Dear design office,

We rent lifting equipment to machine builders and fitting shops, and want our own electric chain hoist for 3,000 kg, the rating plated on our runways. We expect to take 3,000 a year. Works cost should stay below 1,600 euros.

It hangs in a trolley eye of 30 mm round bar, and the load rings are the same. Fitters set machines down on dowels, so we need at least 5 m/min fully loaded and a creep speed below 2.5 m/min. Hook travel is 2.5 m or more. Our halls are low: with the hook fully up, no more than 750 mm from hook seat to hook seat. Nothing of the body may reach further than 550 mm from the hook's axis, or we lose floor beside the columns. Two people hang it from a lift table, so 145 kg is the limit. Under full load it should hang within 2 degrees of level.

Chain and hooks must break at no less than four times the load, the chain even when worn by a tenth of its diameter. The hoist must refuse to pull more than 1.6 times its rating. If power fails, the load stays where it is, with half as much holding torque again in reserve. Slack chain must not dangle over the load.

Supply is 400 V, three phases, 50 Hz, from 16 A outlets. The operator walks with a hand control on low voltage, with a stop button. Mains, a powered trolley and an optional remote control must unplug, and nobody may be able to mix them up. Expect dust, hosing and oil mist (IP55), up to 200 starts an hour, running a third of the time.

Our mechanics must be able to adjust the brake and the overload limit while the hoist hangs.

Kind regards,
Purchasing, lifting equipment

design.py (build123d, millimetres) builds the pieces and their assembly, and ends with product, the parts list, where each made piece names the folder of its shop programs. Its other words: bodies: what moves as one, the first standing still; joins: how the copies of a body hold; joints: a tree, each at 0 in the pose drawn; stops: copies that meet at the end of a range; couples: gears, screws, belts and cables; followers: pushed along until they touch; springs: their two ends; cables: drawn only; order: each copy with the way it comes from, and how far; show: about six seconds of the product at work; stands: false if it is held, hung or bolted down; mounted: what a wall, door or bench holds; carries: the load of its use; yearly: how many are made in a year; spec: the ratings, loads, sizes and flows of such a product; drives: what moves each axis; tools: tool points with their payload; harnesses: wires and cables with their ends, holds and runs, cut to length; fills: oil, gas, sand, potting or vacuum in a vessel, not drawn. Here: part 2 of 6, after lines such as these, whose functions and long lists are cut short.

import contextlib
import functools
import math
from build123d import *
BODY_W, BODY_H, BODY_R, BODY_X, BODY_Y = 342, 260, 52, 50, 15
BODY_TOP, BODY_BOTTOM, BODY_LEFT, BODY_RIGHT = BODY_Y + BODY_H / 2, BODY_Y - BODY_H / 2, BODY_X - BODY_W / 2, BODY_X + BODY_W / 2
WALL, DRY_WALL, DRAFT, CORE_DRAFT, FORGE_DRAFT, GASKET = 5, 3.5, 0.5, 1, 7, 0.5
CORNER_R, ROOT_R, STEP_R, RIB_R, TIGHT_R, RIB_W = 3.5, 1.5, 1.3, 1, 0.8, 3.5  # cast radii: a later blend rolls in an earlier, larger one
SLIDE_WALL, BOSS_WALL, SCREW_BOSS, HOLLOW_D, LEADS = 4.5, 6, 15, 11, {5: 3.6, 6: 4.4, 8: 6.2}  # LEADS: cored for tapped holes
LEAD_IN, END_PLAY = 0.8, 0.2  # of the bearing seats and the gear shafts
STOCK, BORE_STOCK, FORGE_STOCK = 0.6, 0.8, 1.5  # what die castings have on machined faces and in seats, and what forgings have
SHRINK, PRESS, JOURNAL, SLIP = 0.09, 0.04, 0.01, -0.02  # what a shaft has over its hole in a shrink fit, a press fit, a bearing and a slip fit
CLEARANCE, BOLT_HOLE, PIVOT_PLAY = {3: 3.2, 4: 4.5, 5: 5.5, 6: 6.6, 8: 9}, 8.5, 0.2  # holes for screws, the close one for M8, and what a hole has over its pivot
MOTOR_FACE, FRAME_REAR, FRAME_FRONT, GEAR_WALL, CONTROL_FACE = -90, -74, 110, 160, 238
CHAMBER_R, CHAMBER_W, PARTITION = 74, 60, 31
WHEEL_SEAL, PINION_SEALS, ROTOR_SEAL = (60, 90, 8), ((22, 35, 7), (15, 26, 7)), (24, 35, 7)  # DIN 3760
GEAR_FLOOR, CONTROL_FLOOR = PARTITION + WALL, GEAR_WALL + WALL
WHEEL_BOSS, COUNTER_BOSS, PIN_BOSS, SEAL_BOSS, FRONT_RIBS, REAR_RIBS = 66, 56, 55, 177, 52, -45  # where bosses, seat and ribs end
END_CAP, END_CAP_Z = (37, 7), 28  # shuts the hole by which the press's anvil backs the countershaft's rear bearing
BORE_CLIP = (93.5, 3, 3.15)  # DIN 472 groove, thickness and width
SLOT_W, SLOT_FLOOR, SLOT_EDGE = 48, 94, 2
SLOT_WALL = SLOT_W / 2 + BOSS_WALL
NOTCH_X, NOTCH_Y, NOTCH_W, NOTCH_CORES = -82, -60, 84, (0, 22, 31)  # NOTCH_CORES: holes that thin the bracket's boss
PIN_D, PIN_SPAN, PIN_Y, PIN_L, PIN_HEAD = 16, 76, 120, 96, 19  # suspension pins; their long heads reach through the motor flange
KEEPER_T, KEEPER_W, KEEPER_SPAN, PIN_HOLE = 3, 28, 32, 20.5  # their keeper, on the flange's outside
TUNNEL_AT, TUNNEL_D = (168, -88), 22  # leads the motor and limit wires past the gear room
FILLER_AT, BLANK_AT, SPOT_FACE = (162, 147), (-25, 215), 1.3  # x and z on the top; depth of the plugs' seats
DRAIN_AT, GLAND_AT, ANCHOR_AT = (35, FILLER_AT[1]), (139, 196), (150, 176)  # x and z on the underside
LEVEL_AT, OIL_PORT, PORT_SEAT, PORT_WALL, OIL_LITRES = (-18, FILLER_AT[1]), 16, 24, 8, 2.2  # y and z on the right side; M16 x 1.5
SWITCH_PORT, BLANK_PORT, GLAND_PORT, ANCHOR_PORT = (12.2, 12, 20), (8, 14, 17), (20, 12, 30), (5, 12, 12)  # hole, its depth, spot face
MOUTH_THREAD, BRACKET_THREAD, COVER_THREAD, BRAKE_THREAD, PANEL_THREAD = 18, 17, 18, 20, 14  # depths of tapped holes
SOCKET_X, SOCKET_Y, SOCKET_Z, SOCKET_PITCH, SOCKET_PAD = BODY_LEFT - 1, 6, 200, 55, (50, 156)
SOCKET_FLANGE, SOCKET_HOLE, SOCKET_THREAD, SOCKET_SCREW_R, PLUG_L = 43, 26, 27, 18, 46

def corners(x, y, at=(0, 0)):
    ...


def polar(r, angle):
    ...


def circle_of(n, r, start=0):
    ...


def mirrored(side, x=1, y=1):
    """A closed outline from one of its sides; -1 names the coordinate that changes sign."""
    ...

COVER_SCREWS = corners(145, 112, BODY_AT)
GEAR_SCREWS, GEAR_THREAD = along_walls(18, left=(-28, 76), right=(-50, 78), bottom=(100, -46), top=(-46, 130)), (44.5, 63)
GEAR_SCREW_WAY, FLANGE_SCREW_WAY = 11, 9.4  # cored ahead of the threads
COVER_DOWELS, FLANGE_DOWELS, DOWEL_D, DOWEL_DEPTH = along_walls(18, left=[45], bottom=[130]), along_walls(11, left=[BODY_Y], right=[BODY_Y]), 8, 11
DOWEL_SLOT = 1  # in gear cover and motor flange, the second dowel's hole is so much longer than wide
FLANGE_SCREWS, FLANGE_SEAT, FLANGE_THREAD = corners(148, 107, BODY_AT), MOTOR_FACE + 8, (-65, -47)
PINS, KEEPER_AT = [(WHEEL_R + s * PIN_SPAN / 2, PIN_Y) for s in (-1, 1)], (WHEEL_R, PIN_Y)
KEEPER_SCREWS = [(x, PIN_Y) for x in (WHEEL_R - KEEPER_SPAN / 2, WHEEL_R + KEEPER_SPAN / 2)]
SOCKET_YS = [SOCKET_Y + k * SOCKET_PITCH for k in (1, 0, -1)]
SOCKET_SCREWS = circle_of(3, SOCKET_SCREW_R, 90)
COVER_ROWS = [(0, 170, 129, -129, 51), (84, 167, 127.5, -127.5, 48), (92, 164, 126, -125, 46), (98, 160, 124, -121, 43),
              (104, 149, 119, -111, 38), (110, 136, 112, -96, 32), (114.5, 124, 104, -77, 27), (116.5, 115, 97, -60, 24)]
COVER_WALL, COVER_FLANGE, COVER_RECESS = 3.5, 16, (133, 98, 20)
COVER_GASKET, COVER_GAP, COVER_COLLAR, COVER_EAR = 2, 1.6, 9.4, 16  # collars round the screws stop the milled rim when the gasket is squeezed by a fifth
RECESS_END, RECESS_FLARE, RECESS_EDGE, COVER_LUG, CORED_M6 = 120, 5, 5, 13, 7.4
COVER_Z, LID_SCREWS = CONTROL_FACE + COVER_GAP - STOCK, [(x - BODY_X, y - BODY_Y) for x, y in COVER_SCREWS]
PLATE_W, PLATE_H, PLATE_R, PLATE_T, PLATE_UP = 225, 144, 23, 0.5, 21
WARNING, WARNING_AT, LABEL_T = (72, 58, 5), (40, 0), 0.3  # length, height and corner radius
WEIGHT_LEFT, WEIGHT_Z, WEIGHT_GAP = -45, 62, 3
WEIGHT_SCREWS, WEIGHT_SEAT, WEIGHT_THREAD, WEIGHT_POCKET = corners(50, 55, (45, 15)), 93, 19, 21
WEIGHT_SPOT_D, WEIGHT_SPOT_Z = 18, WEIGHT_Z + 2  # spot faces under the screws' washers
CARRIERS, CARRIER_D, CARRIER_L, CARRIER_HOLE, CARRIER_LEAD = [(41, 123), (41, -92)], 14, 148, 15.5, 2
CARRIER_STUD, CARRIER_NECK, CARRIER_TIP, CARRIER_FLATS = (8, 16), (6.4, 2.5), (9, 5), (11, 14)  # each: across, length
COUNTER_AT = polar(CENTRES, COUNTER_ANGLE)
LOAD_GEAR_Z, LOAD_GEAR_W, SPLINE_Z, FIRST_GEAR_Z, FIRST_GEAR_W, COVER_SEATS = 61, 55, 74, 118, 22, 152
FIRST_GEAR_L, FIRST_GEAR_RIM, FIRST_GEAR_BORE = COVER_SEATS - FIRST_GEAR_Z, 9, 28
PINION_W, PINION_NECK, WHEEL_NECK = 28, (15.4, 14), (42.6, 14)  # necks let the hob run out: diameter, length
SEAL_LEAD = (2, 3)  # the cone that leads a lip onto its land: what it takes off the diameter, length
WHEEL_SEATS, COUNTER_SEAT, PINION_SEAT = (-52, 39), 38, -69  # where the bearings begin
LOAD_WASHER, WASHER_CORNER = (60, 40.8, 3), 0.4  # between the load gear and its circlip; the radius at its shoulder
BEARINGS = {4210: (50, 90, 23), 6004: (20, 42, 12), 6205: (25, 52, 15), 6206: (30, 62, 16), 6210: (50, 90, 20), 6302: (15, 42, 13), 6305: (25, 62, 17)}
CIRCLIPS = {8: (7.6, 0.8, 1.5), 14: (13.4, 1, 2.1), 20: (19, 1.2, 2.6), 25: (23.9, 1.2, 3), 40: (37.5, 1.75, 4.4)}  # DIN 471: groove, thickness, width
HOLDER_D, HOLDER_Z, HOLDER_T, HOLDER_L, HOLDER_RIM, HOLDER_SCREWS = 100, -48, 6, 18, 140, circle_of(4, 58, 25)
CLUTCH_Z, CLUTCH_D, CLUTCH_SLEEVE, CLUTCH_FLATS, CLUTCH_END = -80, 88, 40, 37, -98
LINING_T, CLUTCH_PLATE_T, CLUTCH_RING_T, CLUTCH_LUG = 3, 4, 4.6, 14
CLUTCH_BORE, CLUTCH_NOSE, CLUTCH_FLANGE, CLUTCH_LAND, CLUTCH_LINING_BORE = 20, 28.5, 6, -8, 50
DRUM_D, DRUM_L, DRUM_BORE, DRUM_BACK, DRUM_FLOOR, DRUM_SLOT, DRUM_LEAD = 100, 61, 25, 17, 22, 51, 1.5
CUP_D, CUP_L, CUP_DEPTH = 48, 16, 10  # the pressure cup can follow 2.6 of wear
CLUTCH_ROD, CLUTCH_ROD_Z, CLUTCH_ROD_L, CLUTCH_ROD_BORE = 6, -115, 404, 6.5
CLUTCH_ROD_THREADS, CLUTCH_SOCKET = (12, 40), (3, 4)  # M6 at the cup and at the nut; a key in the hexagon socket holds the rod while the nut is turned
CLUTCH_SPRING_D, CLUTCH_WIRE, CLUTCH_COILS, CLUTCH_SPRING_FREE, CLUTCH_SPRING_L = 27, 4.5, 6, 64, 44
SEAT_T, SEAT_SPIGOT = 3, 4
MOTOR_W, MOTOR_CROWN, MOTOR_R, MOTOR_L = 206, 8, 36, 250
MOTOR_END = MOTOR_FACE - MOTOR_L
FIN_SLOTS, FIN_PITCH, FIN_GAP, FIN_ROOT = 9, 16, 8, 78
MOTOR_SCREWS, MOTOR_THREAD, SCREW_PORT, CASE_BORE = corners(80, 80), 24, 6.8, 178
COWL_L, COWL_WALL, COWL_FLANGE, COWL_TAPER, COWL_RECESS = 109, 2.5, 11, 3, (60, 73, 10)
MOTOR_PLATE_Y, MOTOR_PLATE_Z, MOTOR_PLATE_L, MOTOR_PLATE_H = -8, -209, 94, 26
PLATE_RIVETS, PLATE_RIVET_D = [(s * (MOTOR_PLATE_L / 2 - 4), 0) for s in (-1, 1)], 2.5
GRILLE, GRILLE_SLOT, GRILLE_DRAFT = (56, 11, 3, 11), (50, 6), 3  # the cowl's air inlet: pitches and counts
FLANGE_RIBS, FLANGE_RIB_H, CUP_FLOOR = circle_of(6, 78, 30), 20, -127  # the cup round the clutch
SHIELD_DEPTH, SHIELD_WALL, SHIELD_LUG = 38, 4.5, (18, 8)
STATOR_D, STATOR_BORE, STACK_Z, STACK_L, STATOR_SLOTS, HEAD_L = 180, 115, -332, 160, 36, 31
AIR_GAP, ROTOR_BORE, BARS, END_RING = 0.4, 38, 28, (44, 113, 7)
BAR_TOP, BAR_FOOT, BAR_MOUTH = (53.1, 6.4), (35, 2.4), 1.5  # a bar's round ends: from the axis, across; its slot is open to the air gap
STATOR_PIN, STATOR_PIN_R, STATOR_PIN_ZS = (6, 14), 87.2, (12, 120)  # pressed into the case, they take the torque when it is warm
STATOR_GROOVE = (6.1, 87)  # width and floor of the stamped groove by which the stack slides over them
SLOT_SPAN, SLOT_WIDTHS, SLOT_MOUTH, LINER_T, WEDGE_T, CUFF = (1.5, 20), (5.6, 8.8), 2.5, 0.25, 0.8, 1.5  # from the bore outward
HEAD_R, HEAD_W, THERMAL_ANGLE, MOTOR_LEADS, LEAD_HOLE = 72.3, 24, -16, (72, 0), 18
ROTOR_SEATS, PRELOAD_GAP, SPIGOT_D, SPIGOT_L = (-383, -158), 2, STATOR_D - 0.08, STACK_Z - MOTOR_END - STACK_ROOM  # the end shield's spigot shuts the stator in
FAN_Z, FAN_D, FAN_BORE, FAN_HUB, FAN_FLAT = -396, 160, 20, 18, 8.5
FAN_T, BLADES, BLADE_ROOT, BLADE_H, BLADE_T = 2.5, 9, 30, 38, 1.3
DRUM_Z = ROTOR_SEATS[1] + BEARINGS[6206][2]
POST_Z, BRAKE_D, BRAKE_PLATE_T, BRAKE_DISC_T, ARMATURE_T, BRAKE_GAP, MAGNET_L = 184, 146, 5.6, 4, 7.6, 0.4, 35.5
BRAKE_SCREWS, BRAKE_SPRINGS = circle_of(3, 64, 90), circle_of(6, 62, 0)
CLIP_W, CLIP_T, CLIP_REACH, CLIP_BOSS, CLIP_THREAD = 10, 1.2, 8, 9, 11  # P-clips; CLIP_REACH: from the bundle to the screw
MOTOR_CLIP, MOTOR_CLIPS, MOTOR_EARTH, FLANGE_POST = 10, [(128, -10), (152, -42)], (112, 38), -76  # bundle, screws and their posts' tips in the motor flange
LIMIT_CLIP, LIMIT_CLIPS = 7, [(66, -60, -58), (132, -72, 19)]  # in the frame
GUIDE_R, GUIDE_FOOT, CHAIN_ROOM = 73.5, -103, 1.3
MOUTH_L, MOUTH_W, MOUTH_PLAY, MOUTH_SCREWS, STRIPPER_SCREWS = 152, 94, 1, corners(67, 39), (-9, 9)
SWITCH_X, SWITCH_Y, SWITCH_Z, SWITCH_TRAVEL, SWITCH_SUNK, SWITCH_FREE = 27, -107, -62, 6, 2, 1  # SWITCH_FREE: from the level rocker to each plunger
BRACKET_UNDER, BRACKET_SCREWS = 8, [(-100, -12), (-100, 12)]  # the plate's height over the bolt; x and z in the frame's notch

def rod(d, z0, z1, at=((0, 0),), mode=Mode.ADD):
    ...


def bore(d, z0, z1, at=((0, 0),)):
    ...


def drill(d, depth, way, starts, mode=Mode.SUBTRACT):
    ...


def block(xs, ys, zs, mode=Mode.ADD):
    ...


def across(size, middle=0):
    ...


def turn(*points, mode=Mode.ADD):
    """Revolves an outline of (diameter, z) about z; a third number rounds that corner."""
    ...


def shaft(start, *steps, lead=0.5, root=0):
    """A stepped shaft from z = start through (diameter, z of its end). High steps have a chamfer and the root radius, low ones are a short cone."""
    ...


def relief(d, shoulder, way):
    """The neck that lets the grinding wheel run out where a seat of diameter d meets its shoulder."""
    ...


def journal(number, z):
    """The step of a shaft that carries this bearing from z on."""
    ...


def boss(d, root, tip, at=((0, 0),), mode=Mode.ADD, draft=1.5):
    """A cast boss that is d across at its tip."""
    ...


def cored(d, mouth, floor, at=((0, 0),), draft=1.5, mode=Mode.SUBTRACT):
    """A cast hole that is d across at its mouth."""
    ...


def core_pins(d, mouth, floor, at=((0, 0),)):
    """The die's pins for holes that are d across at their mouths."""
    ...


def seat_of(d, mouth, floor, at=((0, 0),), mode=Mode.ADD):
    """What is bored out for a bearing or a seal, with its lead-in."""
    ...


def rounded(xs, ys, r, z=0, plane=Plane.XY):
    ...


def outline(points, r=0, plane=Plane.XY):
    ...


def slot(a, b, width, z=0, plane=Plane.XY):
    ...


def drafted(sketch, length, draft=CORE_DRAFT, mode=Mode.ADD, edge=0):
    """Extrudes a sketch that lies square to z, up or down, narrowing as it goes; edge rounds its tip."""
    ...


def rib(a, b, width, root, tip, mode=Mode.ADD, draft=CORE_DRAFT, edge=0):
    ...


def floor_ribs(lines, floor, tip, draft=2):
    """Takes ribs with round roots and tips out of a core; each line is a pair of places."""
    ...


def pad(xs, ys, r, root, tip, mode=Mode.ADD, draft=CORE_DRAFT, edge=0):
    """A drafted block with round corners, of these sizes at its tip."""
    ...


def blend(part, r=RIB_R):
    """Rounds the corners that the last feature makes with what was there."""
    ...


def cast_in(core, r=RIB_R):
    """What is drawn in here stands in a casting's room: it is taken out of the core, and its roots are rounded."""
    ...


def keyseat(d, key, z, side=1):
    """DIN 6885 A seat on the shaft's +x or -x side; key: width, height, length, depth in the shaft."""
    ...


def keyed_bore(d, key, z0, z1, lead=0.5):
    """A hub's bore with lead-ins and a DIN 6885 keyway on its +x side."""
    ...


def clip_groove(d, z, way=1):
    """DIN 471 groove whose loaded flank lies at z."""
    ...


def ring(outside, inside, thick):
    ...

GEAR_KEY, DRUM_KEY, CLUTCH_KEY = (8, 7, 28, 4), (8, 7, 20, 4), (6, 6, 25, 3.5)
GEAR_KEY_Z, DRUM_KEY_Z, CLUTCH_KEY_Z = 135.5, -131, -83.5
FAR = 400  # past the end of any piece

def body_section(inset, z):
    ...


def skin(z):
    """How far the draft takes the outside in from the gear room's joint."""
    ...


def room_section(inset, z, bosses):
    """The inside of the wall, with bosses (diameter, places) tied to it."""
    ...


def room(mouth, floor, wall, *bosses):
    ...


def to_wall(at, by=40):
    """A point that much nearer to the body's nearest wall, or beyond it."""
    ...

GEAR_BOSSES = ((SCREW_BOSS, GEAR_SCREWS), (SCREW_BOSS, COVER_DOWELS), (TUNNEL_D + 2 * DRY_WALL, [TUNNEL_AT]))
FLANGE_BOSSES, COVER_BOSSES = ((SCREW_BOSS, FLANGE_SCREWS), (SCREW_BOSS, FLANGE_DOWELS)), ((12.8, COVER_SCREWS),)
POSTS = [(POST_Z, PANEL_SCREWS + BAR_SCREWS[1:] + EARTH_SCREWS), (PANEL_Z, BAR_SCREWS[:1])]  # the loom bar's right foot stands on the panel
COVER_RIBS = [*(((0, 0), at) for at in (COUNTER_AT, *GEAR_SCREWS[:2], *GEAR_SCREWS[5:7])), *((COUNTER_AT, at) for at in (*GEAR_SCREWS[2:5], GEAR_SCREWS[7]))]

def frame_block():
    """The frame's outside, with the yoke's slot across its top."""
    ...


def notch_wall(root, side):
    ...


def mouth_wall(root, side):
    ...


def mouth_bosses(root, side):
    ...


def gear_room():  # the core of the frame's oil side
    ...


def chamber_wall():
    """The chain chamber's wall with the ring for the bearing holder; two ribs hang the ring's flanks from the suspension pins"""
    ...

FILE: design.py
def dry_room():  # the core of the frame's motor side
    rear, holder = FRAME_REAR - STOCK, HOLDER_Z - STOCK
    with BuildPart() as core:
        add(room(rear, PARTITION, DRY_WALL, *FLANGE_BOSSES))
        with cast_in(core, STEP_R):
            pad((-FAR, FAR), (SLOT_FLOOR - DRY_WALL, FAR), WALL, GEAR_FLOOR, -SLOT_WALL, edge=CORNER_R)
            notch_wall(GEAR_FLOOR, -1)
        with cast_in(core, ROOT_R):
            boss(PIN_D + 2 * BOSS_WALL, 0, -PIN_L / 2, PINS)
        with cast_in(core):
            add(chamber_wall())
        with cast_in(core):
            pad(across(4 * SWITCH_X), (-FAR, SWITCH_Y + STOCK), RIB_R, 0, FRAME_REAR + 1, draft=DRAFT)
        with cast_in(core, TIGHT_R):
            mouth_wall(GEAR_FLOOR, -1)
        mouth_bosses(GEAR_FLOOR, -1)
        rib((BRACKET_SCREWS[0][0], NOTCH_Y), (BRACKET_SCREWS[0][0], NOTCH_Y + BRACKET_THREAD - 1), 9, PARTITION + 1, -20, Mode.SUBTRACT, DRAFT)
        with cast_in(core, ROOT_R):
            boss(END_CAP[0] + 2 * DRY_WALL, GEAR_FLOOR, END_CAP_Z, [COUNTER_AT], draft=3)
            for x, y, tip in LIMIT_CLIPS:
                boss(CLIP_BOSS, min(tip + 30, GEAR_FLOOR), tip, [(x, y)])
        with BuildPart(mode=Mode.SUBTRACT):
            for at in HOLDER_SCREWS[2:]:
                rib((0, 0), at, SCREW_BOSS, 0, holder)
        with cast_in(core, TIGHT_R):
            for at in PINS:
                rib(at, to_wall(at), RIB_W, 0, REAR_RIBS + 1)
    return core.part


@functools.cache
def centre_frame_casting():
    front, rear = FRAME_FRONT + STOCK, FRAME_REAR - STOCK
    with BuildPart() as frame:
        add(frame_block())
        add([gear_room(), dry_room()], mode=Mode.SUBTRACT)
        with BuildPart(mode=Mode.SUBTRACT):
            core_pins(BEARINGS[6210][1] - BORE_STOCK, WHEEL_BOSS, CHAMBER_W / 2 - 1)
            core_pins(HOLDER_D - BORE_STOCK, HOLDER_Z - STOCK, 1 - CHAMBER_W / 2)
            core_pins(BEARINGS[6305][1] - BORE_STOCK, COUNTER_BOSS, COUNTER_SEAT + STOCK, [COUNTER_AT])
            core_pins(54, COUNTER_BOSS, GEAR_FLOOR, [COUNTER_AT])  # clears the inner ring
            core_pins(END_CAP[0] - BORE_STOCK, GEAR_FLOOR, END_CAP_Z, [COUNTER_AT])
            core_pins(TUNNEL_D, front, 0, [TUNNEL_AT])
            for mouth, end in ((-PIN_L / 2, 1 - SLOT_W / 2), (PIN_BOSS, SLOT_W / 2 - 1)):
                core_pins(PIN_D - 1, mouth, end, PINS)
            # leads for the drills
            core_pins(GEAR_SCREW_WAY, front, GEAR_THREAD[1], GEAR_SCREWS)
            core_pins(LEADS[8], GEAR_THREAD[1], PARTITION - 1, GEAR_SCREWS[:4])  # these four go through, to bolt the casting down for machining
            core_pins(LEADS[8], GEAR_THREAD[1], GEAR_FLOOR - 1, GEAR_SCREWS[4:-2])
            core_pins(LEADS[8], GEAR_THREAD[1], SLOT_WALL, GEAR_SCREWS[-2:])
            core_pins(FLANGE_SCREW_WAY, rear, FLANGE_THREAD[0], FLANGE_SCREWS)
            core_pins(LEADS[8], FLANGE_THREAD[0], -SLOT_WALL, FLANGE_SCREWS[:2])
            core_pins(LEADS[8], *FLANGE_THREAD, FLANGE_SCREWS[2:])
            core_pins(LEADS[8], HOLDER_Z - STOCK, 1 - CHAMBER_W / 2, HOLDER_SCREWS)
            core_pins(DOWEL_D - 1, front, FRAME_FRONT - DOWEL_DEPTH + 1, COVER_DOWELS)
            core_pins(DOWEL_D - 1, rear, FRAME_REAR + DOWEL_DEPTH - 1, FLANGE_DOWELS)
            # long bosses are hollow from their backs
            core_pins(HOLLOW_D, PARTITION, FRAME_FRONT - DOWEL_DEPTH - WALL, COVER_DOWELS)
            core_pins(HOLLOW_D, GEAR_FLOOR + 1, FRAME_REAR + DOWEL_DEPTH + WALL, [to_wall(at, -2) for at in FLANGE_DOWELS])
            core_pins(HOLLOW_D, GEAR_FLOOR + 1, FLANGE_THREAD[1] + DRY_WALL, [to_wall(FLANGE_SCREWS[3], -2)])
    return frame.part


def port(d, depth, seat, way, starts, sunk=2):
    """What is cut for a hole through the wall, with its spot face."""
    drill(d, depth, way, starts, Mode.ADD)
    drill(seat, sunk, way, starts, Mode.ADD)


def dowel_holes(places, z0, z1, mode=Mode.ADD):
    """What is cut for a pair of dowels: a hole for the first, and for the second a slot that points at the first."""
    first, second = map(Vector, places)
    half = (second - first).normalized() * DOWEL_SLOT / 2
    rod(DOWEL_D - SLIP, z0, z1, places[:1], mode)
    extrude(slot(tuple(second - half), tuple(second + half), DOWEL_D - SLIP, z0), z1 - z0, mode=mode)


def make_centre_frame():
    clip_z = WHEEL_SEATS[1] + BEARINGS[6210][2]
    with BuildPart() as frame:
        add(centre_frame_casting())
        with BuildPart(mode=Mode.SUBTRACT):  # machined from the gear side; seats to ISO 15 and DIN 3760
            block((-FAR, FAR), (-FAR, FAR), (FRAME_FRONT, FAR))
            seat_of(BEARINGS[6210][1] - PRESS / 2, WHEEL_BOSS, 0)
            rod(BORE_CLIP[0], clip_z, clip_z + BORE_CLIP[2])
            seat_of(BEARINGS[6305][1] - PRESS / 2, COUNTER_BOSS, COUNTER_SEAT, [COUNTER_AT])
            seat_of(END_CAP[0], END_CAP_Z, GEAR_FLOOR, [COUNTER_AT])
            rod(8, GEAR_THREAD[0], FRAME_FRONT, GEAR_SCREWS)
            rod(DOWEL_D - PRESS / 2, FRAME_FRONT - DOWEL_DEPTH, FRAME_FRONT, COVER_DOWELS)
        with BuildPart(mode=Mode.SUBTRACT):  # from the motor side
            block((-FAR, FAR), (-FAR, FAR), (-FAR, FRAME_REAR))
            block(across(120), (SWITCH_Y, GUIDE_FOOT), (FRAME_REAR, SWITCH_Z + 9.5))
            rod(HOLDER_RIM + 4, FRAME_REAR, HOLDER_Z)
            seat_of(HOLDER_D, HOLDER_Z, 0)
            seat_of(BEARINGS[6210][1] - PRESS / 2, PARTITION - 0.1, WHEEL_SEATS[1])
            rod(PIN_D, -PIN_L / 2, PIN_BOSS, PINS)
            rod(DOWEL_D - PRESS / 2, FRAME_REAR, FRAME_REAR + DOWEL_DEPTH, FLANGE_DOWELS)
            rod(8, FRAME_REAR, FLANGE_THREAD[1], FLANGE_SCREWS)
            rod(8, HOLDER_Z, 0, HOLDER_SCREWS)
            drill(4, CLIP_THREAD, (0, 0, 1), LIMIT_CLIPS, Mode.ADD)
        with BuildPart(mode=Mode.SUBTRACT):  # from below
            drill(6, MOUTH_THREAD, (0, 1, 0), [(x, GUIDE_FOOT, z) for x, z in MOUTH_SCREWS], Mode.ADD)
            drill(6, BRACKET_THREAD, (0, 1, 0), [(x, NOTCH_Y, z) for x, z in BRACKET_SCREWS], Mode.ADD)
            drill(*SWITCH_PORT[:2], (0, 1, 0), [(s * SWITCH_X, BODY_BOTTOM, SWITCH_Z) for s in (-1, 1)], Mode.ADD)
    return frame.part


def cover_gear_room():  # the core of the gear cover's oil side
    with BuildPart() as core:
        add(room(FRAME_FRONT + GASKET - STOCK, GEAR_WALL, WALL, *GEAR_BOSSES))
        with cast_in(core, TIGHT_R):
            pad(across(PORT_SEAT, FILLER_AT[0]), (BODY_TOP - PORT_WALL, FAR), RIB_R, CONTROL_FLOOR, FILLER_AT[1] - PORT_SEAT / 2 - 1)
            pad(across(PORT_SEAT, DRAIN_AT[0]), (-FAR, BODY_BOTTOM + PORT_WALL), RIB_R, CONTROL_FLOOR, DRAIN_AT[1] - PORT_SEAT / 2 - 1)
            pad((BODY_RIGHT - PORT_WALL, FAR), across(PORT_SEAT, LEVEL_AT[0]), RIB_R, CONTROL_FLOOR, LEVEL_AT[1] - PORT_SEAT / 2 - 1)
        with cast_in(core, ROOT_R):
            for number, at in ((6302, (0, 0)), (6205, COUNTER_AT)):
                boss(BEARINGS[number][1] + 2 * WALL, CONTROL_FLOOR, COVER_SEATS, [at])
        floor_ribs(COVER_RIBS, GEAR_WALL, COVER_SEATS + 1)
    return core.part


def control_room():  # the core of the gear cover's dry side, with the posts of brake, carrier rods and panel
    with BuildPart() as core:
        add(room(CONTROL_FACE + STOCK, CONTROL_FLOOR, DRY_WALL, *COVER_BOSSES))
        with cast_in(core, STEP_R):
            pad(across(16, BLANK_AT[0]), (BODY_TOP - PORT_WALL, FAR), RIB_R, GEAR_WALL, BLANK_AT[1] + 9, draft=DRAFT)
            pad(across(32, GLAND_AT[0]), (-FAR, BODY_BOTTOM + PORT_WALL), RIB_R, GEAR_WALL, GLAND_AT[1] + 16, draft=DRAFT)
            turn((0, GEAR_WALL), (50, GEAR_WALL), (48, 170, 2), (36, 170, ROOT_R), (35, SEAL_BOSS, ROOT_R), (0, SEAL_BOSS))
            boss(BEARINGS[6205][1] + BOSS_WALL, GEAR_WALL, COVER_SEATS + BEARINGS[6205][2] + BOSS_WALL, [COUNTER_AT])
            boss(17, GEAR_WALL, POST_Z + STOCK, BRAKE_SCREWS + CARRIERS)
            for tip, places in POSTS:
                boss(11, GEAR_WALL, tip, places)
        floor_ribs([(BRAKE_SCREWS[k - 1], at) for k, at in enumerate(BRAKE_SCREWS)], CONTROL_FLOOR, SEAL_BOSS)  # these take the brake's torque
    return core.part


def cover_block():
    """The gear cover's outside, with the pad for the sockets."""
    face = FRAME_FRONT + GASKET - STOCK
    with BuildPart() as socket_pad:
        pad(across(SOCKET_PAD[0], SOCKET_Z), across(SOCKET_PAD[1], SOCKET_Y), 6, -BODY_LEFT - DRY_WALL, STOCK - SOCKET_X, draft=20)
    with BuildPart() as cover:
        drafted(body_section(0, face), CONTROL_FACE + STOCK - face, DRAFT)
        add(socket_pad.part, rotation=(0, -90, 0))
        blend(cover, ROOT_R)
    return cover.part


@functools.cache
def gear_cover_casting():
    face, front = FRAME_FRONT + GASKET - STOCK, CONTROL_FACE + STOCK
    with BuildPart() as cover:
        add(cover_block())
        add([cover_gear_room(), control_room()], mode=Mode.SUBTRACT)
        with BuildPart(mode=Mode.SUBTRACT):
            for number, at in ((6302, (0, 0)), (6205, COUNTER_AT)):
                core_pins(BEARINGS[number][1] - BORE_STOCK, COVER_SEATS, COVER_SEATS + BEARINGS[number][2] - STOCK / 2, [at])
            core_pins(44, COVER_SEATS, COVER_SEATS + BEARINGS[6205][2] + 2, [COUNTER_AT])  # clears the inner ring
            core_pins(PINION_SEALS[1][1] - BORE_STOCK, GEAR_WALL, POST_Z)
            core_pins(TUNNEL_D, face, SEAL_BOSS, [TUNNEL_AT])
            for mouth in (face, CONTROL_FLOOR):  # two pins meet in each screw hole
                boss(CLEARANCE[8], mouth, (face + CONTROL_FLOOR) / 2, GEAR_SCREWS, draft=CORE_DRAFT)
            core_pins(LEADS[8], POST_Z + STOCK, CONTROL_FLOOR, BRAKE_SCREWS + CARRIERS)
            core_pins(LEADS[6], front, CONTROL_FACE - COVER_THREAD + 1, COVER_SCREWS)
            for tip, places in POSTS:
                core_pins(LEADS[5], tip, POST_Z - PANEL_THREAD + 4, places)
                core_pins(6, GEAR_WALL, CONTROL_FLOOR, places)
            core_pins(DOWEL_D - 1, face, face + DOWEL_DEPTH, COVER_DOWELS)
            core_pins(HOLLOW_D, CONTROL_FLOOR, FRAME_FRONT + DOWEL_DEPTH + BOSS_WALL + 0.5, COVER_DOWELS)
            core_pins(8, GEAR_WALL - 1, CONTROL_FACE - COVER_THREAD - 4, [to_wall(at, -2) for at in COVER_SCREWS])
    return cover.part


def make_gear_cover():
    face = FRAME_FRONT + GASKET
    with BuildPart() as cover:
        add(gear_cover_casting())
        with BuildPart(mode=Mode.SUBTRACT):  # machined from the gear side; seats to ISO 15 and DIN 3760
            block((-FAR, FAR), (-FAR, FAR), (0, face))
            for number, at in ((6302, (0, 0)), (6205, COUNTER_AT)):
                seat_of(BEARINGS[number][1], COVER_SEATS, COVER_SEATS + BEARINGS[number][2] + END_PLAY, [at])
            seat_of(PINION_SEALS[1][1], SEAL_BOSS, GEAR_WALL)
            dowel_holes(COVER_DOWELS, face, face + DOWEL_DEPTH + 1)
        with BuildPart(mode=Mode.SUBTRACT):  # from the control side and from all round
            block((-FAR, FAR), (-FAR, FAR), (CONTROL_FACE, FAR))
            rod(18, POST_Z, CONTROL_FACE, BRAKE_SCREWS + CARRIERS)
            rod(8, POST_Z - BRAKE_THREAD, POST_Z, BRAKE_SCREWS + CARRIERS)
            rod(6, CONTROL_FACE - COVER_THREAD, CONTROL_FACE, COVER_SCREWS)
            for tip, places in POSTS:
                rod(5, POST_Z - PANEL_THREAD, tip, places)
            block((-FAR, SOCKET_X), (-FAR, FAR), (0, FAR))
            drill(SOCKET_HOLE, 12, (1, 0, 0), [(SOCKET_X, y, SOCKET_Z) for y in SOCKET_YS], Mode.ADD)
            drill(3, 10, (1, 0, 0), [(SOCKET_X, y + v, SOCKET_Z + u) for y in SOCKET_YS for u, v in SOCKET_SCREWS], Mode.ADD)
            port(OIL_PORT, 18, PORT_SEAT, (0, -1, 0), [(FILLER_AT[0], BODY_TOP, FILLER_AT[1])], SPOT_FACE)
            port(*BLANK_PORT, (0, -1, 0), [(BLANK_AT[0], BODY_TOP, BLANK_AT[1])], SPOT_FACE)
            port(*GLAND_PORT, (0, 1, 0), [(GLAND_AT[0], BODY_BOTTOM, GLAND_AT[1])])
            port(OIL_PORT, 18, PORT_SEAT, (0, 1, 0), [(DRAIN_AT[0], BODY_BOTTOM, DRAIN_AT[1])], SPOT_FACE)
            port(OIL_PORT, 18, PORT_SEAT, (-1, 0, 0), [(BODY_RIGHT, *LEVEL_AT)], SPOT_FACE)
            port(*ANCHOR_PORT, (0, 1, 0), [(ANCHOR_AT[0], BODY_BOTTOM, ANCHOR_AT[1])], SPOT_FACE)
    return cover.part


def gasket(z, land, thick, bosses, holes):
    with BuildPart() as sheet:
        extrude(body_section(skin(z), 0), thick)
        extrude(room_section(skin(z) + land, 0, bosses), thick, mode=Mode.SUBTRACT)
        for (_, places), d in zip(bosses, holes):
            bore(d, 0, thick, places)
    return sheet.part


def make_gear_gasket():
    return gasket(FRAME_FRONT, WALL, GASKET, GEAR_BOSSES, (BOLT_HOLE, DOWEL_D + PIVOT_PLAY, TUNNEL_D))


def make_flange_gasket():
    return gasket(FRAME_REAR, DRY_WALL, GASKET, FLANGE_BOSSES, (BOLT_HOLE, DOWEL_D + PIVOT_PLAY))


def make_cover_gasket():
    """As thick as it is cut; it is stuck to the cover, round its collars."""
    return gasket(CONTROL_FACE, WALL, COVER_GASKET, ((COVER_EAR, COVER_SCREWS),), [COVER_COLLAR])


def cover_shell(inset):
    """The control cover's crowned shape, or the room in it."""
    rows = [rounded(across(2 * (half - inset)), (bottom + inset, top - inset), r - inset, z - inset * (z > 0)) for z, half, top, bottom, r in COVER_ROWS]
    loft(rows[:2])
    loft(rows[1:])


def recesses(recess, z0, z1, opens, more=0):
    """Cuts the four corners back for the screws; the cut opens toward z1."""
    x, y, r = recess
    cuts = [loft([rounded((i * (x - more - o), i * 250), (j * (y - more - o), j * 250), r + more + o, z) for z, o in ((z0, 0), (z1, opens))], mode=Mode.PRIVATE)
            for i, j in corners(1, 1)]
    add(cuts, mode=Mode.SUBTRACT)


@functools.cache
def control_cover_casting():
    collar = CONTROL_FACE - STOCK - COVER_Z
    with BuildPart() as cover:
        cover_shell(0)
        recesses(COVER_RECESS, COVER_FLANGE, RECESS_END, RECESS_FLARE)
        fillet([e for e in cover.edges(Select.NEW) if e.center().Z > COVER_FLANGE + 1], RECESS_EDGE)
        with BuildPart(mode=Mode.SUBTRACT) as inside:
            cover_shell(COVER_WALL)
            recesses(COVER_RECESS, COVER_FLANGE - COVER_WALL, RECESS_END, RECESS_FLARE, COVER_WALL)
            fillet([e for e in inside.edges(Select.NEW) if e.center().Z > COVER_FLANGE + 1], RECESS_EDGE - COVER_WALL)
            with cast_in(inside):
                boss(SCREW_BOSS, RECESS_END, WEIGHT_SEAT, WEIGHT_SCREWS)
            for x, y in LID_SCREWS:
                rib((x, y), (1.1 * x, 1.2 * y), COVER_LUG, COVER_FLANGE, 0, Mode.SUBTRACT)
        boss(COVER_COLLAR + 2 * STOCK, 0, collar, LID_SCREWS, draft=3)
        cored(CORED_M6, COVER_FLANGE, collar, LID_SCREWS, 1.2)
        cored(LEADS[8], WEIGHT_SEAT, WEIGHT_SEAT + WEIGHT_THREAD, WEIGHT_SCREWS)
    return cover.part


def make_control_cover():
    with BuildPart() as cover:
        add(control_cover_casting())
        with BuildPart(mode=Mode.SUBTRACT):  # the rim and the collars are milled
            block(across(FAR), across(FAR), (-FAR, STOCK))
            bore(COVER_COLLAR, STOCK - COVER_GAP, STOCK, LID_SCREWS)
        bore(8, WEIGHT_SEAT, WEIGHT_SEAT + WEIGHT_THREAD, WEIGHT_SCREWS)
    return cover.part


@functools.cache
def balance_weight_casting():
    inset = COVER_WALL + WEIGHT_GAP
    with BuildPart() as weight:
        cover_shell(inset)
        drafted(rounded((WEIGHT_LEFT, FAR), across(FAR), COVER_FLANGE, WEIGHT_Z), RECESS_END - WEIGHT_Z, 2, Mode.INTERSECT)
        recesses(COVER_RECESS, COVER_FLANGE - COVER_WALL, RECESS_END, RECESS_FLARE, inset)
        cored(WEIGHT_POCKET, COVER_ROWS[-1][0] - inset, WEIGHT_SEAT, WEIGHT_SCREWS, 3)
    return weight.part


def make_balance_weight():
    """Its pockets sit on the cover's posts; two countersunk holes take the carrier rods."""
    rods = [(x - BODY_X, y - BODY_Y) for x, y in CARRIERS]
    with BuildPart() as weight:
        add(balance_weight_casting())
        bore(CLEARANCE[8], 0, FAR, WEIGHT_SCREWS)
        bore(WEIGHT_SPOT_D, 0, WEIGHT_SPOT_Z, WEIGHT_SCREWS)
        bore(CARRIER_HOLE, 0, FAR, rods)
        boss(CARRIER_HOLE, WEIGHT_Z, WEIGHT_Z + CARRIER_LEAD, rods, Mode.SUBTRACT, 45)
    return weight.part


def make_carrier_rod():
    """Its shoulder lies on z = 0; a spanner takes the flats at its tip."""
    (stud, stud_l), (waist, waist_l), (tip, tip_l), (flats, flats_l) = CARRIER_STUD, CARRIER_NECK, CARRIER_TIP, CARRIER_FLATS
    with BuildPart() as part:
        turn((0, -stud_l), (stud - 2, -stud_l), (stud, 1 - stud_l), (stud, -waist_l), (waist, -waist_l), (waist, 0), (CARRIER_D, 0),
             (CARRIER_D, CARRIER_L - tip_l), (tip, CARRIER_L), (0, CARRIER_L))
        for s in (-1, 1):
            block((s * flats / 2, s * FAR), across(FAR), (CARRIER_L - flats_l, FAR), Mode.SUBTRACT)
    return part.part


def label(width, height, r, thick):
    with BuildPart() as part:
        extrude(rounded(across(width), across(height), r), thick)
    return part.part


def make_rating_plate():
    return label(PLATE_W, PLATE_H, PLATE_R, PLATE_T)


def make_warning_label():
    return label(*WARNING, LABEL_T)

# Motor

def motor_flange_casting():
    face, floor, seat = FRAME_REAR - GASKET + STOCK, MOTOR_FACE + WALL, ROTOR_SEATS[1]
    _, bearing_d, bearing_w = BEARINGS[6206]
    with BuildPart() as flange:
        drafted(body_section(skin(FRAME_REAR), face), MOTOR_FACE - face)
        fillet(flange.edges().group_by(Axis.Z)[0], 5)
        add(room(face, floor, DRY_WALL, (21, FLANGE_SCREWS), FLANGE_BOSSES[1]), mode=Mode.SUBTRACT)
        with BuildPart():  # posts for the keeper's screws, the earth wire and the lead's clips
            for d, places in ((12, KEEPER_SCREWS), (10, [MOTOR_EARTH]), (CLIP_BOSS, MOTOR_CLIPS)):
                boss(d, floor - 1, FLANGE_POST, places)
        blend(flange)
        # the motor's seat and spigot, and the cup round the clutch that carries the rotor's front bearing
        with BuildPart():
            extrude(motor_section(0, MOTOR_FACE), -STOCK)
            bore(STATOR_D - 5, MOTOR_FACE, MOTOR_FACE - STOCK)
        turn((0, floor), (STATOR_D + 6, floor), (STATOR_D + 6, MOTOR_FACE - STOCK), (STATOR_D + 1.5, MOTOR_FACE - STOCK, RIB_R), (STATOR_D + 1, MOTOR_FACE - SPIGOT_L),
             (170, MOTOR_FACE - SPIGOT_L), (169, MOTOR_FACE, ROOT_R), (117, MOTOR_FACE, 2), (114.5, CUP_FLOOR - WALL, 4), (73, CUP_FLOOR - WALL, 2), (72, seat, 1), (0, seat))
        with BuildPart():
            for at in FLANGE_RIBS:
                rib((0, 0), at, RIB_W, floor, MOTOR_FACE - FLANGE_RIB_H, draft=2, edge=RIB_R)
        blend(flange)
        turn((0, face), (107, face), (104, CUP_FLOOR, ROOT_R), (63, CUP_FLOOR, 3), (61, seat + bearing_w + 4, RIB_R), (55.5, seat + bearing_w + 3.5), (55, seat + bearing_w - STOCK),
             (bearing_d - 2, seat + bearing_w - STOCK, TIGHT_R), (bearing_d - 1, seat), (0, seat), mode=Mode.SUBTRACT)
        cored(14.6, MOTOR_FACE, FLANGE_SEAT, FLANGE_SCREWS, 3)
        cored(9.6, face, FLANGE_SEAT, FLANGE_SCREWS, 3)
        cored(DOWEL_D - 1, face, face - DOWEL_DEPTH, FLANGE_DOWELS)
        cored(PIN_HOLE, MOTOR_FACE, floor, PINS, 3)
        cored(LEADS[6], FLANGE_POST, floor, KEEPER_SCREWS)
    return flange.part


def make_motor_flange():
    face, seat = FRAME_REAR - GASKET, ROTOR_SEATS[1]
    with BuildPart() as flange:
        add(motor_flange_casting())
        split(bisect_by=Plane.XY.offset(face), keep=Keep.BOTTOM)
        spigot(MOTOR_FACE, -1)
        seat_of(BEARINGS[6206][1] - PRESS / 2, seat, seat + BEARINGS[6206][2], mode=Mode.SUBTRACT)
        bore(CLEARANCE[8], MOTOR_FACE, face, MOTOR_SCREWS)
        dowel_holes(FLANGE_DOWELS, face - DOWEL_DEPTH, face, Mode.SUBTRACT)
        bore(LEAD_HOLE, MOTOR_FACE, face, [MOTOR_LEADS])
        bore(6, MOTOR_FACE, FLANGE_POST, KEEPER_SCREWS)
        for d, places in ((5, [MOTOR_EARTH]), (4, MOTOR_CLIPS)):
            bore(d, FLANGE_POST - CLIP_THREAD, FLANGE_POST, places)
    return flange.part


def spigot(face, way):
    """Machines a face, and the spigot on it that enters the motor case."""
    turn((SPIGOT_D, face), (FAR, face), (FAR, face + way * SPIGOT_L), (SPIGOT_D - 1.4, face + way * SPIGOT_L), (SPIGOT_D, face + way * (SPIGOT_L - 0.7)), mode=Mode.SUBTRACT)


def motor_section(inset, z):
    half, corner = MOTOR_W / 2 - inset, MOTOR_W / 2 - MOTOR_CROWN - inset
    with BuildSketch(Plane.XY.offset(z)) as sketch:
        with BuildLine():
            for a in range(0, 360, 90):
                ThreePointArc(polar(corner * math.sqrt(2), a - 45), polar(half, a), polar(corner * math.sqrt(2), a + 45))
        make_face()
        fillet(sketch.vertices(), MOTOR_R - inset)
    return sketch.sketch


def motor_profile():
    """The extrusion, less its bore and screw ports."""
    with BuildSketch() as sketch:
        add(motor_section(0, 0))
        for y in (FIN_PITCH * (k - FIN_SLOTS // 2) for k in range(FIN_SLOTS)):  # air passages between the fins
            root = max(math.sqrt((STATOR_D / 2 + WALL + FIN_GAP / 2) ** 2 - y ** 2), FIN_ROOT)
            add([slot((root, y), (MOTOR_W, y), FIN_GAP).rotate(Axis.Z, angle) for angle in range(0, 360, 90)], mode=Mode.SUBTRACT)
    return sketch.sketch


def make_motor_case():
    with BuildPart() as case:
        extrude(motor_profile(), MOTOR_L)
        bore(CASE_BORE, 0, MOTOR_L)
        for end, way, shoulder in ((0, 1, STACK_Z + STACK_L - MOTOR_END), (MOTOR_L, -1, MOTOR_L - SPIGOT_L - 1)):
            turn((0, end), (STATOR_D + 1, end), (STATOR_D, end + 0.5 * way), (STATOR_D, shoulder), (0, shoulder), mode=Mode.SUBTRACT)
        bore(SCREW_PORT, 0, MOTOR_L, MOTOR_SCREWS)
        bore(8, 0, MOTOR_THREAD, MOTOR_SCREWS)
        bore(8, MOTOR_L - MOTOR_THREAD, MOTOR_L, MOTOR_SCREWS)
        drill(PLATE_RIVET_D, 6, (1, 0, 0), [(-MOTOR_W / 2, MOTOR_PLATE_Y, MOTOR_PLATE_Z - MOTOR_END + z) for z, _ in PLATE_RIVETS])
        drill(STATOR_PIN[0] - PRESS / 2, MOTOR_W, (1, 0, 0), [(STATOR_PIN_R, 0, STACK_Z - MOTOR_END + z) for z in STATOR_PIN_ZS])
    return case.part


def make_motor_plate():
    with BuildPart() as plate:
        extrude(rounded(across(MOTOR_PLATE_L), across(MOTOR_PLATE_H), 2), PLATE_T)
        bore(PLATE_RIVET_D + 0.1, 0, PLATE_T, PLATE_RIVETS)
    return plate.part


def slot_section(z, liner=0, wedge=0):
    """The stator's slot on +x, less what a liner and a wedge take of it."""
    near, far = STATOR_BORE / 2 + SLOT_SPAN[0] + wedge, STATOR_BORE / 2 + SLOT_SPAN[1] - liner
    flare = (SLOT_WIDTHS[1] - SLOT_WIDTHS[0]) / 2 / (SLOT_SPAN[1] - SLOT_SPAN[0])
    side = [(x, SLOT_WIDTHS[0] / 2 + flare * (x - near + wedge) - liner * math.hypot(1, flare)) for x in (near, far)]
    with BuildSketch(Plane.XY.offset(z)) as sketch:
        Polygon(*((x, -y) for x, y in side), *reversed(side), align=None)
        fillet(sketch.vertices().group_by(Axis.X)[-1], 1.25 - liner)
    return sketch.sketch


def stator_slots(*place):
    return [slot_section(*place).face().rotate(Axis.Z, k * 360 / STATOR_SLOTS) for k in range(STATOR_SLOTS)]


def make_slot_liner():
    with BuildPart() as liner:
        extrude(slot_section(-CUFF), STACK_L + 2 * CUFF)
        extrude(slot_section(-CUFF, LINER_T, -1), STACK_L + 2 * CUFF, mode=Mode.SUBTRACT)
    return liner.part


def make_slot_wedge():
    with BuildPart() as wedge:
        block(across(SLOT_WIDTHS[0] - 2 * LINER_T), (-CUFF, STACK_L + CUFF), (0, WEDGE_T))
    return wedge.part


def make_stator_core():
    with BuildPart() as core:
        rod(STATOR_D + SHRINK, 0, STACK_L)
        bore(STATOR_BORE, 0, STACK_L)
        extrude(stator_slots(0), STACK_L, mode=Mode.SUBTRACT)
        with PolarLocations(STATOR_BORE / 2, STATOR_SLOTS):
            Box(4, SLOT_MOUTH, 2 * STACK_L, mode=Mode.SUBTRACT)
        block((STATOR_GROOVE[1], FAR), across(STATOR_GROOVE[0]), (0, STACK_L), Mode.SUBTRACT)
    return core.part


def make_stator_winding():
    with BuildPart() as winding:
        with BuildSketch(Plane.XZ):
            with Locations((HEAD_R, -HEAD_L / 2 - 1), (HEAD_R, STACK_L + HEAD_L / 2 + 1)):
                RectangleRounded(HEAD_W, HEAD_L - 2, 7)
        revolve(axis=Axis.Z)
        extrude(stator_slots(-10, LINER_T, WEDGE_T), STACK_L + 20)
    return winding.part


def rotor_slots():
    """Deep bars between parallel teeth: the cage's silicon alloy needs more than twice the section of pure aluminium."""
    (top, wide), (foot, narrow) = BAR_TOP, BAR_FOOT
    flank = math.degrees(math.acos((narrow - wide) / 2 / (top - foot)))
    with BuildSketch() as bar:
        add(outline(mirrored([(x + polar(d / 2, flank)[0], -polar(d / 2, flank)[1]) for x, d in (BAR_FOOT, BAR_TOP)], y=-1)))
        for x, d in (BAR_TOP, BAR_FOOT):
            with Locations((x, 0)):
                Circle(d / 2)
        with Locations((top + wide / 2, 0)):
            Rectangle(wide, BAR_MOUTH)
        Circle(STATOR_BORE / 2 - AIR_GAP, mode=Mode.INTERSECT)
    return [bar.face().rotate(Axis.Z, (k + 0.5) * 360 / BARS) for k in range(BARS)]


def make_rotor_core():
    with BuildPart() as core:
        rod(STATOR_BORE - 2 * AIR_GAP, 0, STACK_L)
        bore(ROTOR_BORE, 0, STACK_L)
        extrude(rotor_slots(), STACK_L, (0, 0, 1), mode=Mode.SUBTRACT)
    return core.part


def make_rotor_cage():
    inside, outside, high = END_RING
    with BuildPart() as cage:
        extrude(rotor_slots(), STACK_L, (0, 0, 1))
        for z, way in ((0, -1), (STACK_L, 1)):
            turn((inside, z), (outside, z), (outside - 1, z + way * high, RIB_R), (inside + 1, z + way * high, RIB_R))
    return cage.part


def make_rotor_shaft():
    rear, front = ROTOR_SEATS
    with BuildPart() as part:
        shaft(FAN_Z - FAN_HUB - 3, (FAN_BORE, FAN_Z), (ROTOR_SEAL[0], rear), journal(6205, rear), (32, STACK_Z - 10), (ROTOR_BORE + SHRINK, front),
              journal(6206, front), (DRUM_BORE + SLIP, DRUM_Z + DRUM_FLOOR + 3))
        clip_groove(DRUM_BORE, DRUM_Z + DRUM_FLOOR)
        keyseat(DRUM_BORE, DRUM_KEY, DRUM_KEY_Z)
        block((FAN_FLAT, 20), across(30), (-2 * FAR, FAN_Z), Mode.SUBTRACT)
        clip_groove(FAN_BORE, FAN_Z - FAN_HUB, -1)
    return part.part


def end_shield_casting():
    floor, (_, bearing_d, bearing_w) = ROTOR_SEATS[0] - PRELOAD_GAP - MOTOR_END, BEARINGS[6205]
    mouth, lip = floor + PRELOAD_GAP + bearing_w + 1, floor - ROTOR_SEAL[2]
    with BuildPart() as shield:
        for at in MOTOR_SCREWS:
            rib((0, 0), at, SHIELD_LUG[0], STOCK, -SHIELD_LUG[1], draft=2)
        turn((0, SPIGOT_L), (STATOR_D + 1, SPIGOT_L), (STATOR_D + 1.5, STOCK, TIGHT_R), (187, STOCK), (183, -SHIELD_DEPTH, 5), (61, -SHIELD_DEPTH, 2),
             (60, floor - 3.5, 2), (43, floor - 3.5, 1.5), (42, lip - 2.5, 1.5), (0, lip - 2.5))
        turn((0, SPIGOT_L), (176.5, SPIGOT_L), (174.5, SHIELD_WALL - SHIELD_DEPTH, 2), (61, SHIELD_WALL - SHIELD_DEPTH, 2), (60, mouth),
             (bearing_d - 1, mouth), (bearing_d - 2, floor + STOCK, TIGHT_R),
             (ROTOR_SEAL[1] - 1, floor + STOCK), (ROTOR_SEAL[1] - 1.6, lip + STOCK, TIGHT_R), (27.5, lip + STOCK), (27, lip - 2.5), (0, lip - 2.5), mode=Mode.SUBTRACT)
    return shield.part


def make_end_shield():
    floor = ROTOR_SEATS[0] - PRELOAD_GAP - MOTOR_END
    with BuildPart() as shield:
        add(end_shield_casting())
        spigot(0, 1)
        bore(BEARINGS[6205][1], floor, 0)
        bore(ROTOR_SEAL[1], floor - ROTOR_SEAL[2], 0)
        bore(CLEARANCE[8], -SHIELD_LUG[1], 0, MOTOR_SCREWS)
    return shield.part


def make_fan():
    with BuildPart() as fan:
        turn((0, 0), (FAN_D, 0), (FAN_D - 0.2, -FAN_T), (26.5, -FAN_T, 1), (25.5, -FAN_HUB), (0, -FAN_HUB))
        with BuildPart():
            for root, tip in zip(circle_of(BLADES, BLADE_ROOT), circle_of(BLADES, FAN_D / 2 - FAN_T)):
                rib(root, tip, BLADE_T, -FAN_T / 2, -BLADE_H, draft=0.6)
        blend(fan, TIGHT_R)
        with BuildSketch(Plane.XY.offset(-FAN_HUB)) as seat:
            Circle(FAN_BORE / 2 + 0.2)
            with Locations((FAN_FLAT + 0.2, 0)):
                Rectangle(FAN_BORE, FAN_BORE, align=(Align.MIN, Align.CENTER), mode=Mode.SUBTRACT)
        drafted(seat.sketch, FAN_HUB, DRAFT, Mode.SUBTRACT)
    return fan.part


def make_fan_cowl():
    with BuildPart() as cowl:
        loft([motor_section(COWL_TAPER, -COWL_L), motor_section(0, 0)])
        fillet(cowl.edges().group_by(Axis.Z)[0], 5)
        recesses(COWL_RECESS, -COWL_FLANGE, -COWL_L - 1, 1.5)
        fillet([e for e in cowl.edges(Select.NEW) if e.center().Z < -COWL_FLANGE - 1], COWL_WALL + TIGHT_R)
        with BuildPart(mode=Mode.SUBTRACT) as inside:
            loft([motor_section(COWL_TAPER + COWL_WALL, COWL_WALL - COWL_L), motor_section(COWL_WALL, 0)])
            fillet(inside.edges().group_by(Axis.Z)[0], 2.5)
            recesses(COWL_RECESS, -SHIELD_LUG[1], -COWL_L - 1, 1.5, COWL_WALL)
            blend(inside, TIGHT_R)
        cored(9.6, 0, -COWL_FLANGE, MOTOR_SCREWS)
        with BuildSketch(Plane.XY.offset(-COWL_L)):
            with GridLocations(*GRILLE):
                SlotOverall(*GRILLE_SLOT)
        extrude(amount=COWL_WALL, taper=GRILLE_DRAFT, mode=Mode.SUBTRACT)
    return cowl.part


# Slip clutch

def make_clutch_hub():
    start, end = CLUTCH_END - CLUTCH_Z, PINION_SEAT - CLUTCH_Z
    with BuildPart() as hub:
        shaft(start, (CLUTCH_SLEEVE, 0), (CLUTCH_D, CLUTCH_FLANGE), (CLUTCH_NOSE, end), lead=0.8)
        for s in (-1, 1):
            block(across(60), (s * CLUTCH_FLATS / 2, s * 30), (-FAR, CLUTCH_LAND), Mode.SUBTRACT)
        keyed_bore(CLUTCH_BORE, CLUTCH_KEY, start, end)
    return hub.part


def make_clutch_lining():
    return ring(CLUTCH_D, CLUTCH_LINING_BORE, LINING_T)


def make_clutch_plate():
    with BuildPart() as plate:
        with BuildSketch():
            for angle in (0, 90):
                RectangleRounded(DRUM_D - 1, CLUTCH_LUG - 0.3, 0.5, rotation=angle)
            Circle(CLUTCH_D / 2 + 1)
            Circle(CLUTCH_SLEEVE / 2 + 0.15, mode=Mode.SUBTRACT)
        extrude(amount=CLUTCH_PLATE_T)
    return plate.part


def make_pressure_ring():
    with BuildPart() as part:
        rod(CLUTCH_D, 0, CLUTCH_RING_T)
        with BuildSketch():
            Circle(CLUTCH_SLEEVE / 2 + 0.15)
            Rectangle(60, CLUTCH_FLATS + 0.3, mode=Mode.INTERSECT)
        extrude(amount=CLUTCH_RING_T, mode=Mode.SUBTRACT)
    return part.part


def make_pressure_cup():
    """Slides on the hub's sleeve; the rod in its floor draws its rim, at z = 0, against the pressure ring."""
    with BuildPart() as cup:
        shaft(-CUP_L, (CUP_D, 0))
        seat_of(CLUTCH_SLEEVE + 0.3, 0, -CUP_DEPTH, mode=Mode.SUBTRACT)
        bore(CLUTCH_ROD, -CUP_L, 0)
    return cup.part


def make_clutch_rod():
    flats, depth = CLUTCH_SOCKET
    with BuildPart() as part:
        shaft(0, (CLUTCH_ROD, CLUTCH_ROD_L))
        hexagon(flats, CLUTCH_ROD_L - depth, CLUTCH_ROD_L, Mode.SUBTRACT)
        bore(flats, CLUTCH_ROD_L - depth - flats / 2, CLUTCH_ROD_L - depth)  # room for the broach's chips
    return part.part


def make_clutch_spring():
    return ring(CLUTCH_SPRING_D, CLUTCH_SPRING_D - 2 * CLUTCH_WIRE, CLUTCH_SPRING_L)


def make_spring_seat():
    with BuildPart() as seat:
        shaft(0, (CLUTCH_SPRING_D, SEAT_T), (CLUTCH_SPRING_D - 2 * CLUTCH_WIRE - 0.5, SEAT_T + SEAT_SPIGOT))
        bore(CLUTCH_ROD + PIVOT_PLAY, 0, SEAT_T + SEAT_SPIGOT)
    return seat.part


def make_clutch_drum():
    with BuildPart() as drum:
        turn((0, 0), (38, 0), (42, 2), (42, DRUM_BACK, 1.5), (DRUM_D - 2, DRUM_BACK), (DRUM_D, DRUM_BACK + 1), (DRUM_D, DRUM_L - 0.5), (DRUM_D - 1, DRUM_L),
             (92, DRUM_L), (91, DRUM_L - 1), (91, DRUM_FLOOR, 2), (0, DRUM_FLOOR))
        flank = [(CLUTCH_LUG / 2, DRUM_SLOT), (CLUTCH_LUG / 2, DRUM_L - DRUM_LEAD), (CLUTCH_LUG / 2 + DRUM_LEAD, DRUM_L)]
        for plane in (Plane.XZ, Plane.YZ):
            extrude(outline(mirrored(flank, x=-1), plane=plane), DRUM_D, both=True, mode=Mode.SUBTRACT)
        keyed_bore(DRUM_BORE, DRUM_KEY, 0, DRUM_FLOOR)
    return drum.part


# Gearing

PINION_Z, COUNTER_PINION_Z, LOAD_GEAR_END = COVER_SEATS - PINION_W, LOAD_GEAR_Z - 2, LOAD_GEAR_Z + LOAD_GEAR_W
PINION_RELIEF, PINION_CLIP_Z = relief(BEARINGS[6302][0], COVER_SEATS, 1), PINION_SEAT + BEARINGS[6004][2] + CIRCLIPS[20][1]
COUNTER_RELIEFS = [relief(BEARINGS[6305][0], COUNTER_SEAT + BEARINGS[6305][2], -1), relief(FIRST_GEAR_BORE, COUNTER_PINION_Z, -1),
                   relief(FIRST_GEAR_BORE, FIRST_GEAR_Z, 1), relief(BEARINGS[6205][0], COVER_SEATS, 1)]
LOAD_CLIP_Z = LOAD_GEAR_END + LOAD_WASHER[2]
WHEEL_RELIEFS = [relief(BEARINGS[4210][0], WHEEL_SEATS[0] + BEARINGS[4210][2], -1), relief(BEARINGS[6210][0], WHEEL_SEATS[1], 1)]


def seal_lead(d, z, way):
    """Cuts the cone at the end z of a seal's land, which lies toward way."""
    less, length = SEAL_LEAD
    turn((d - less, z), (d + less, z + 2 * way * length), (d + less, z), mode=Mode.SUBTRACT)
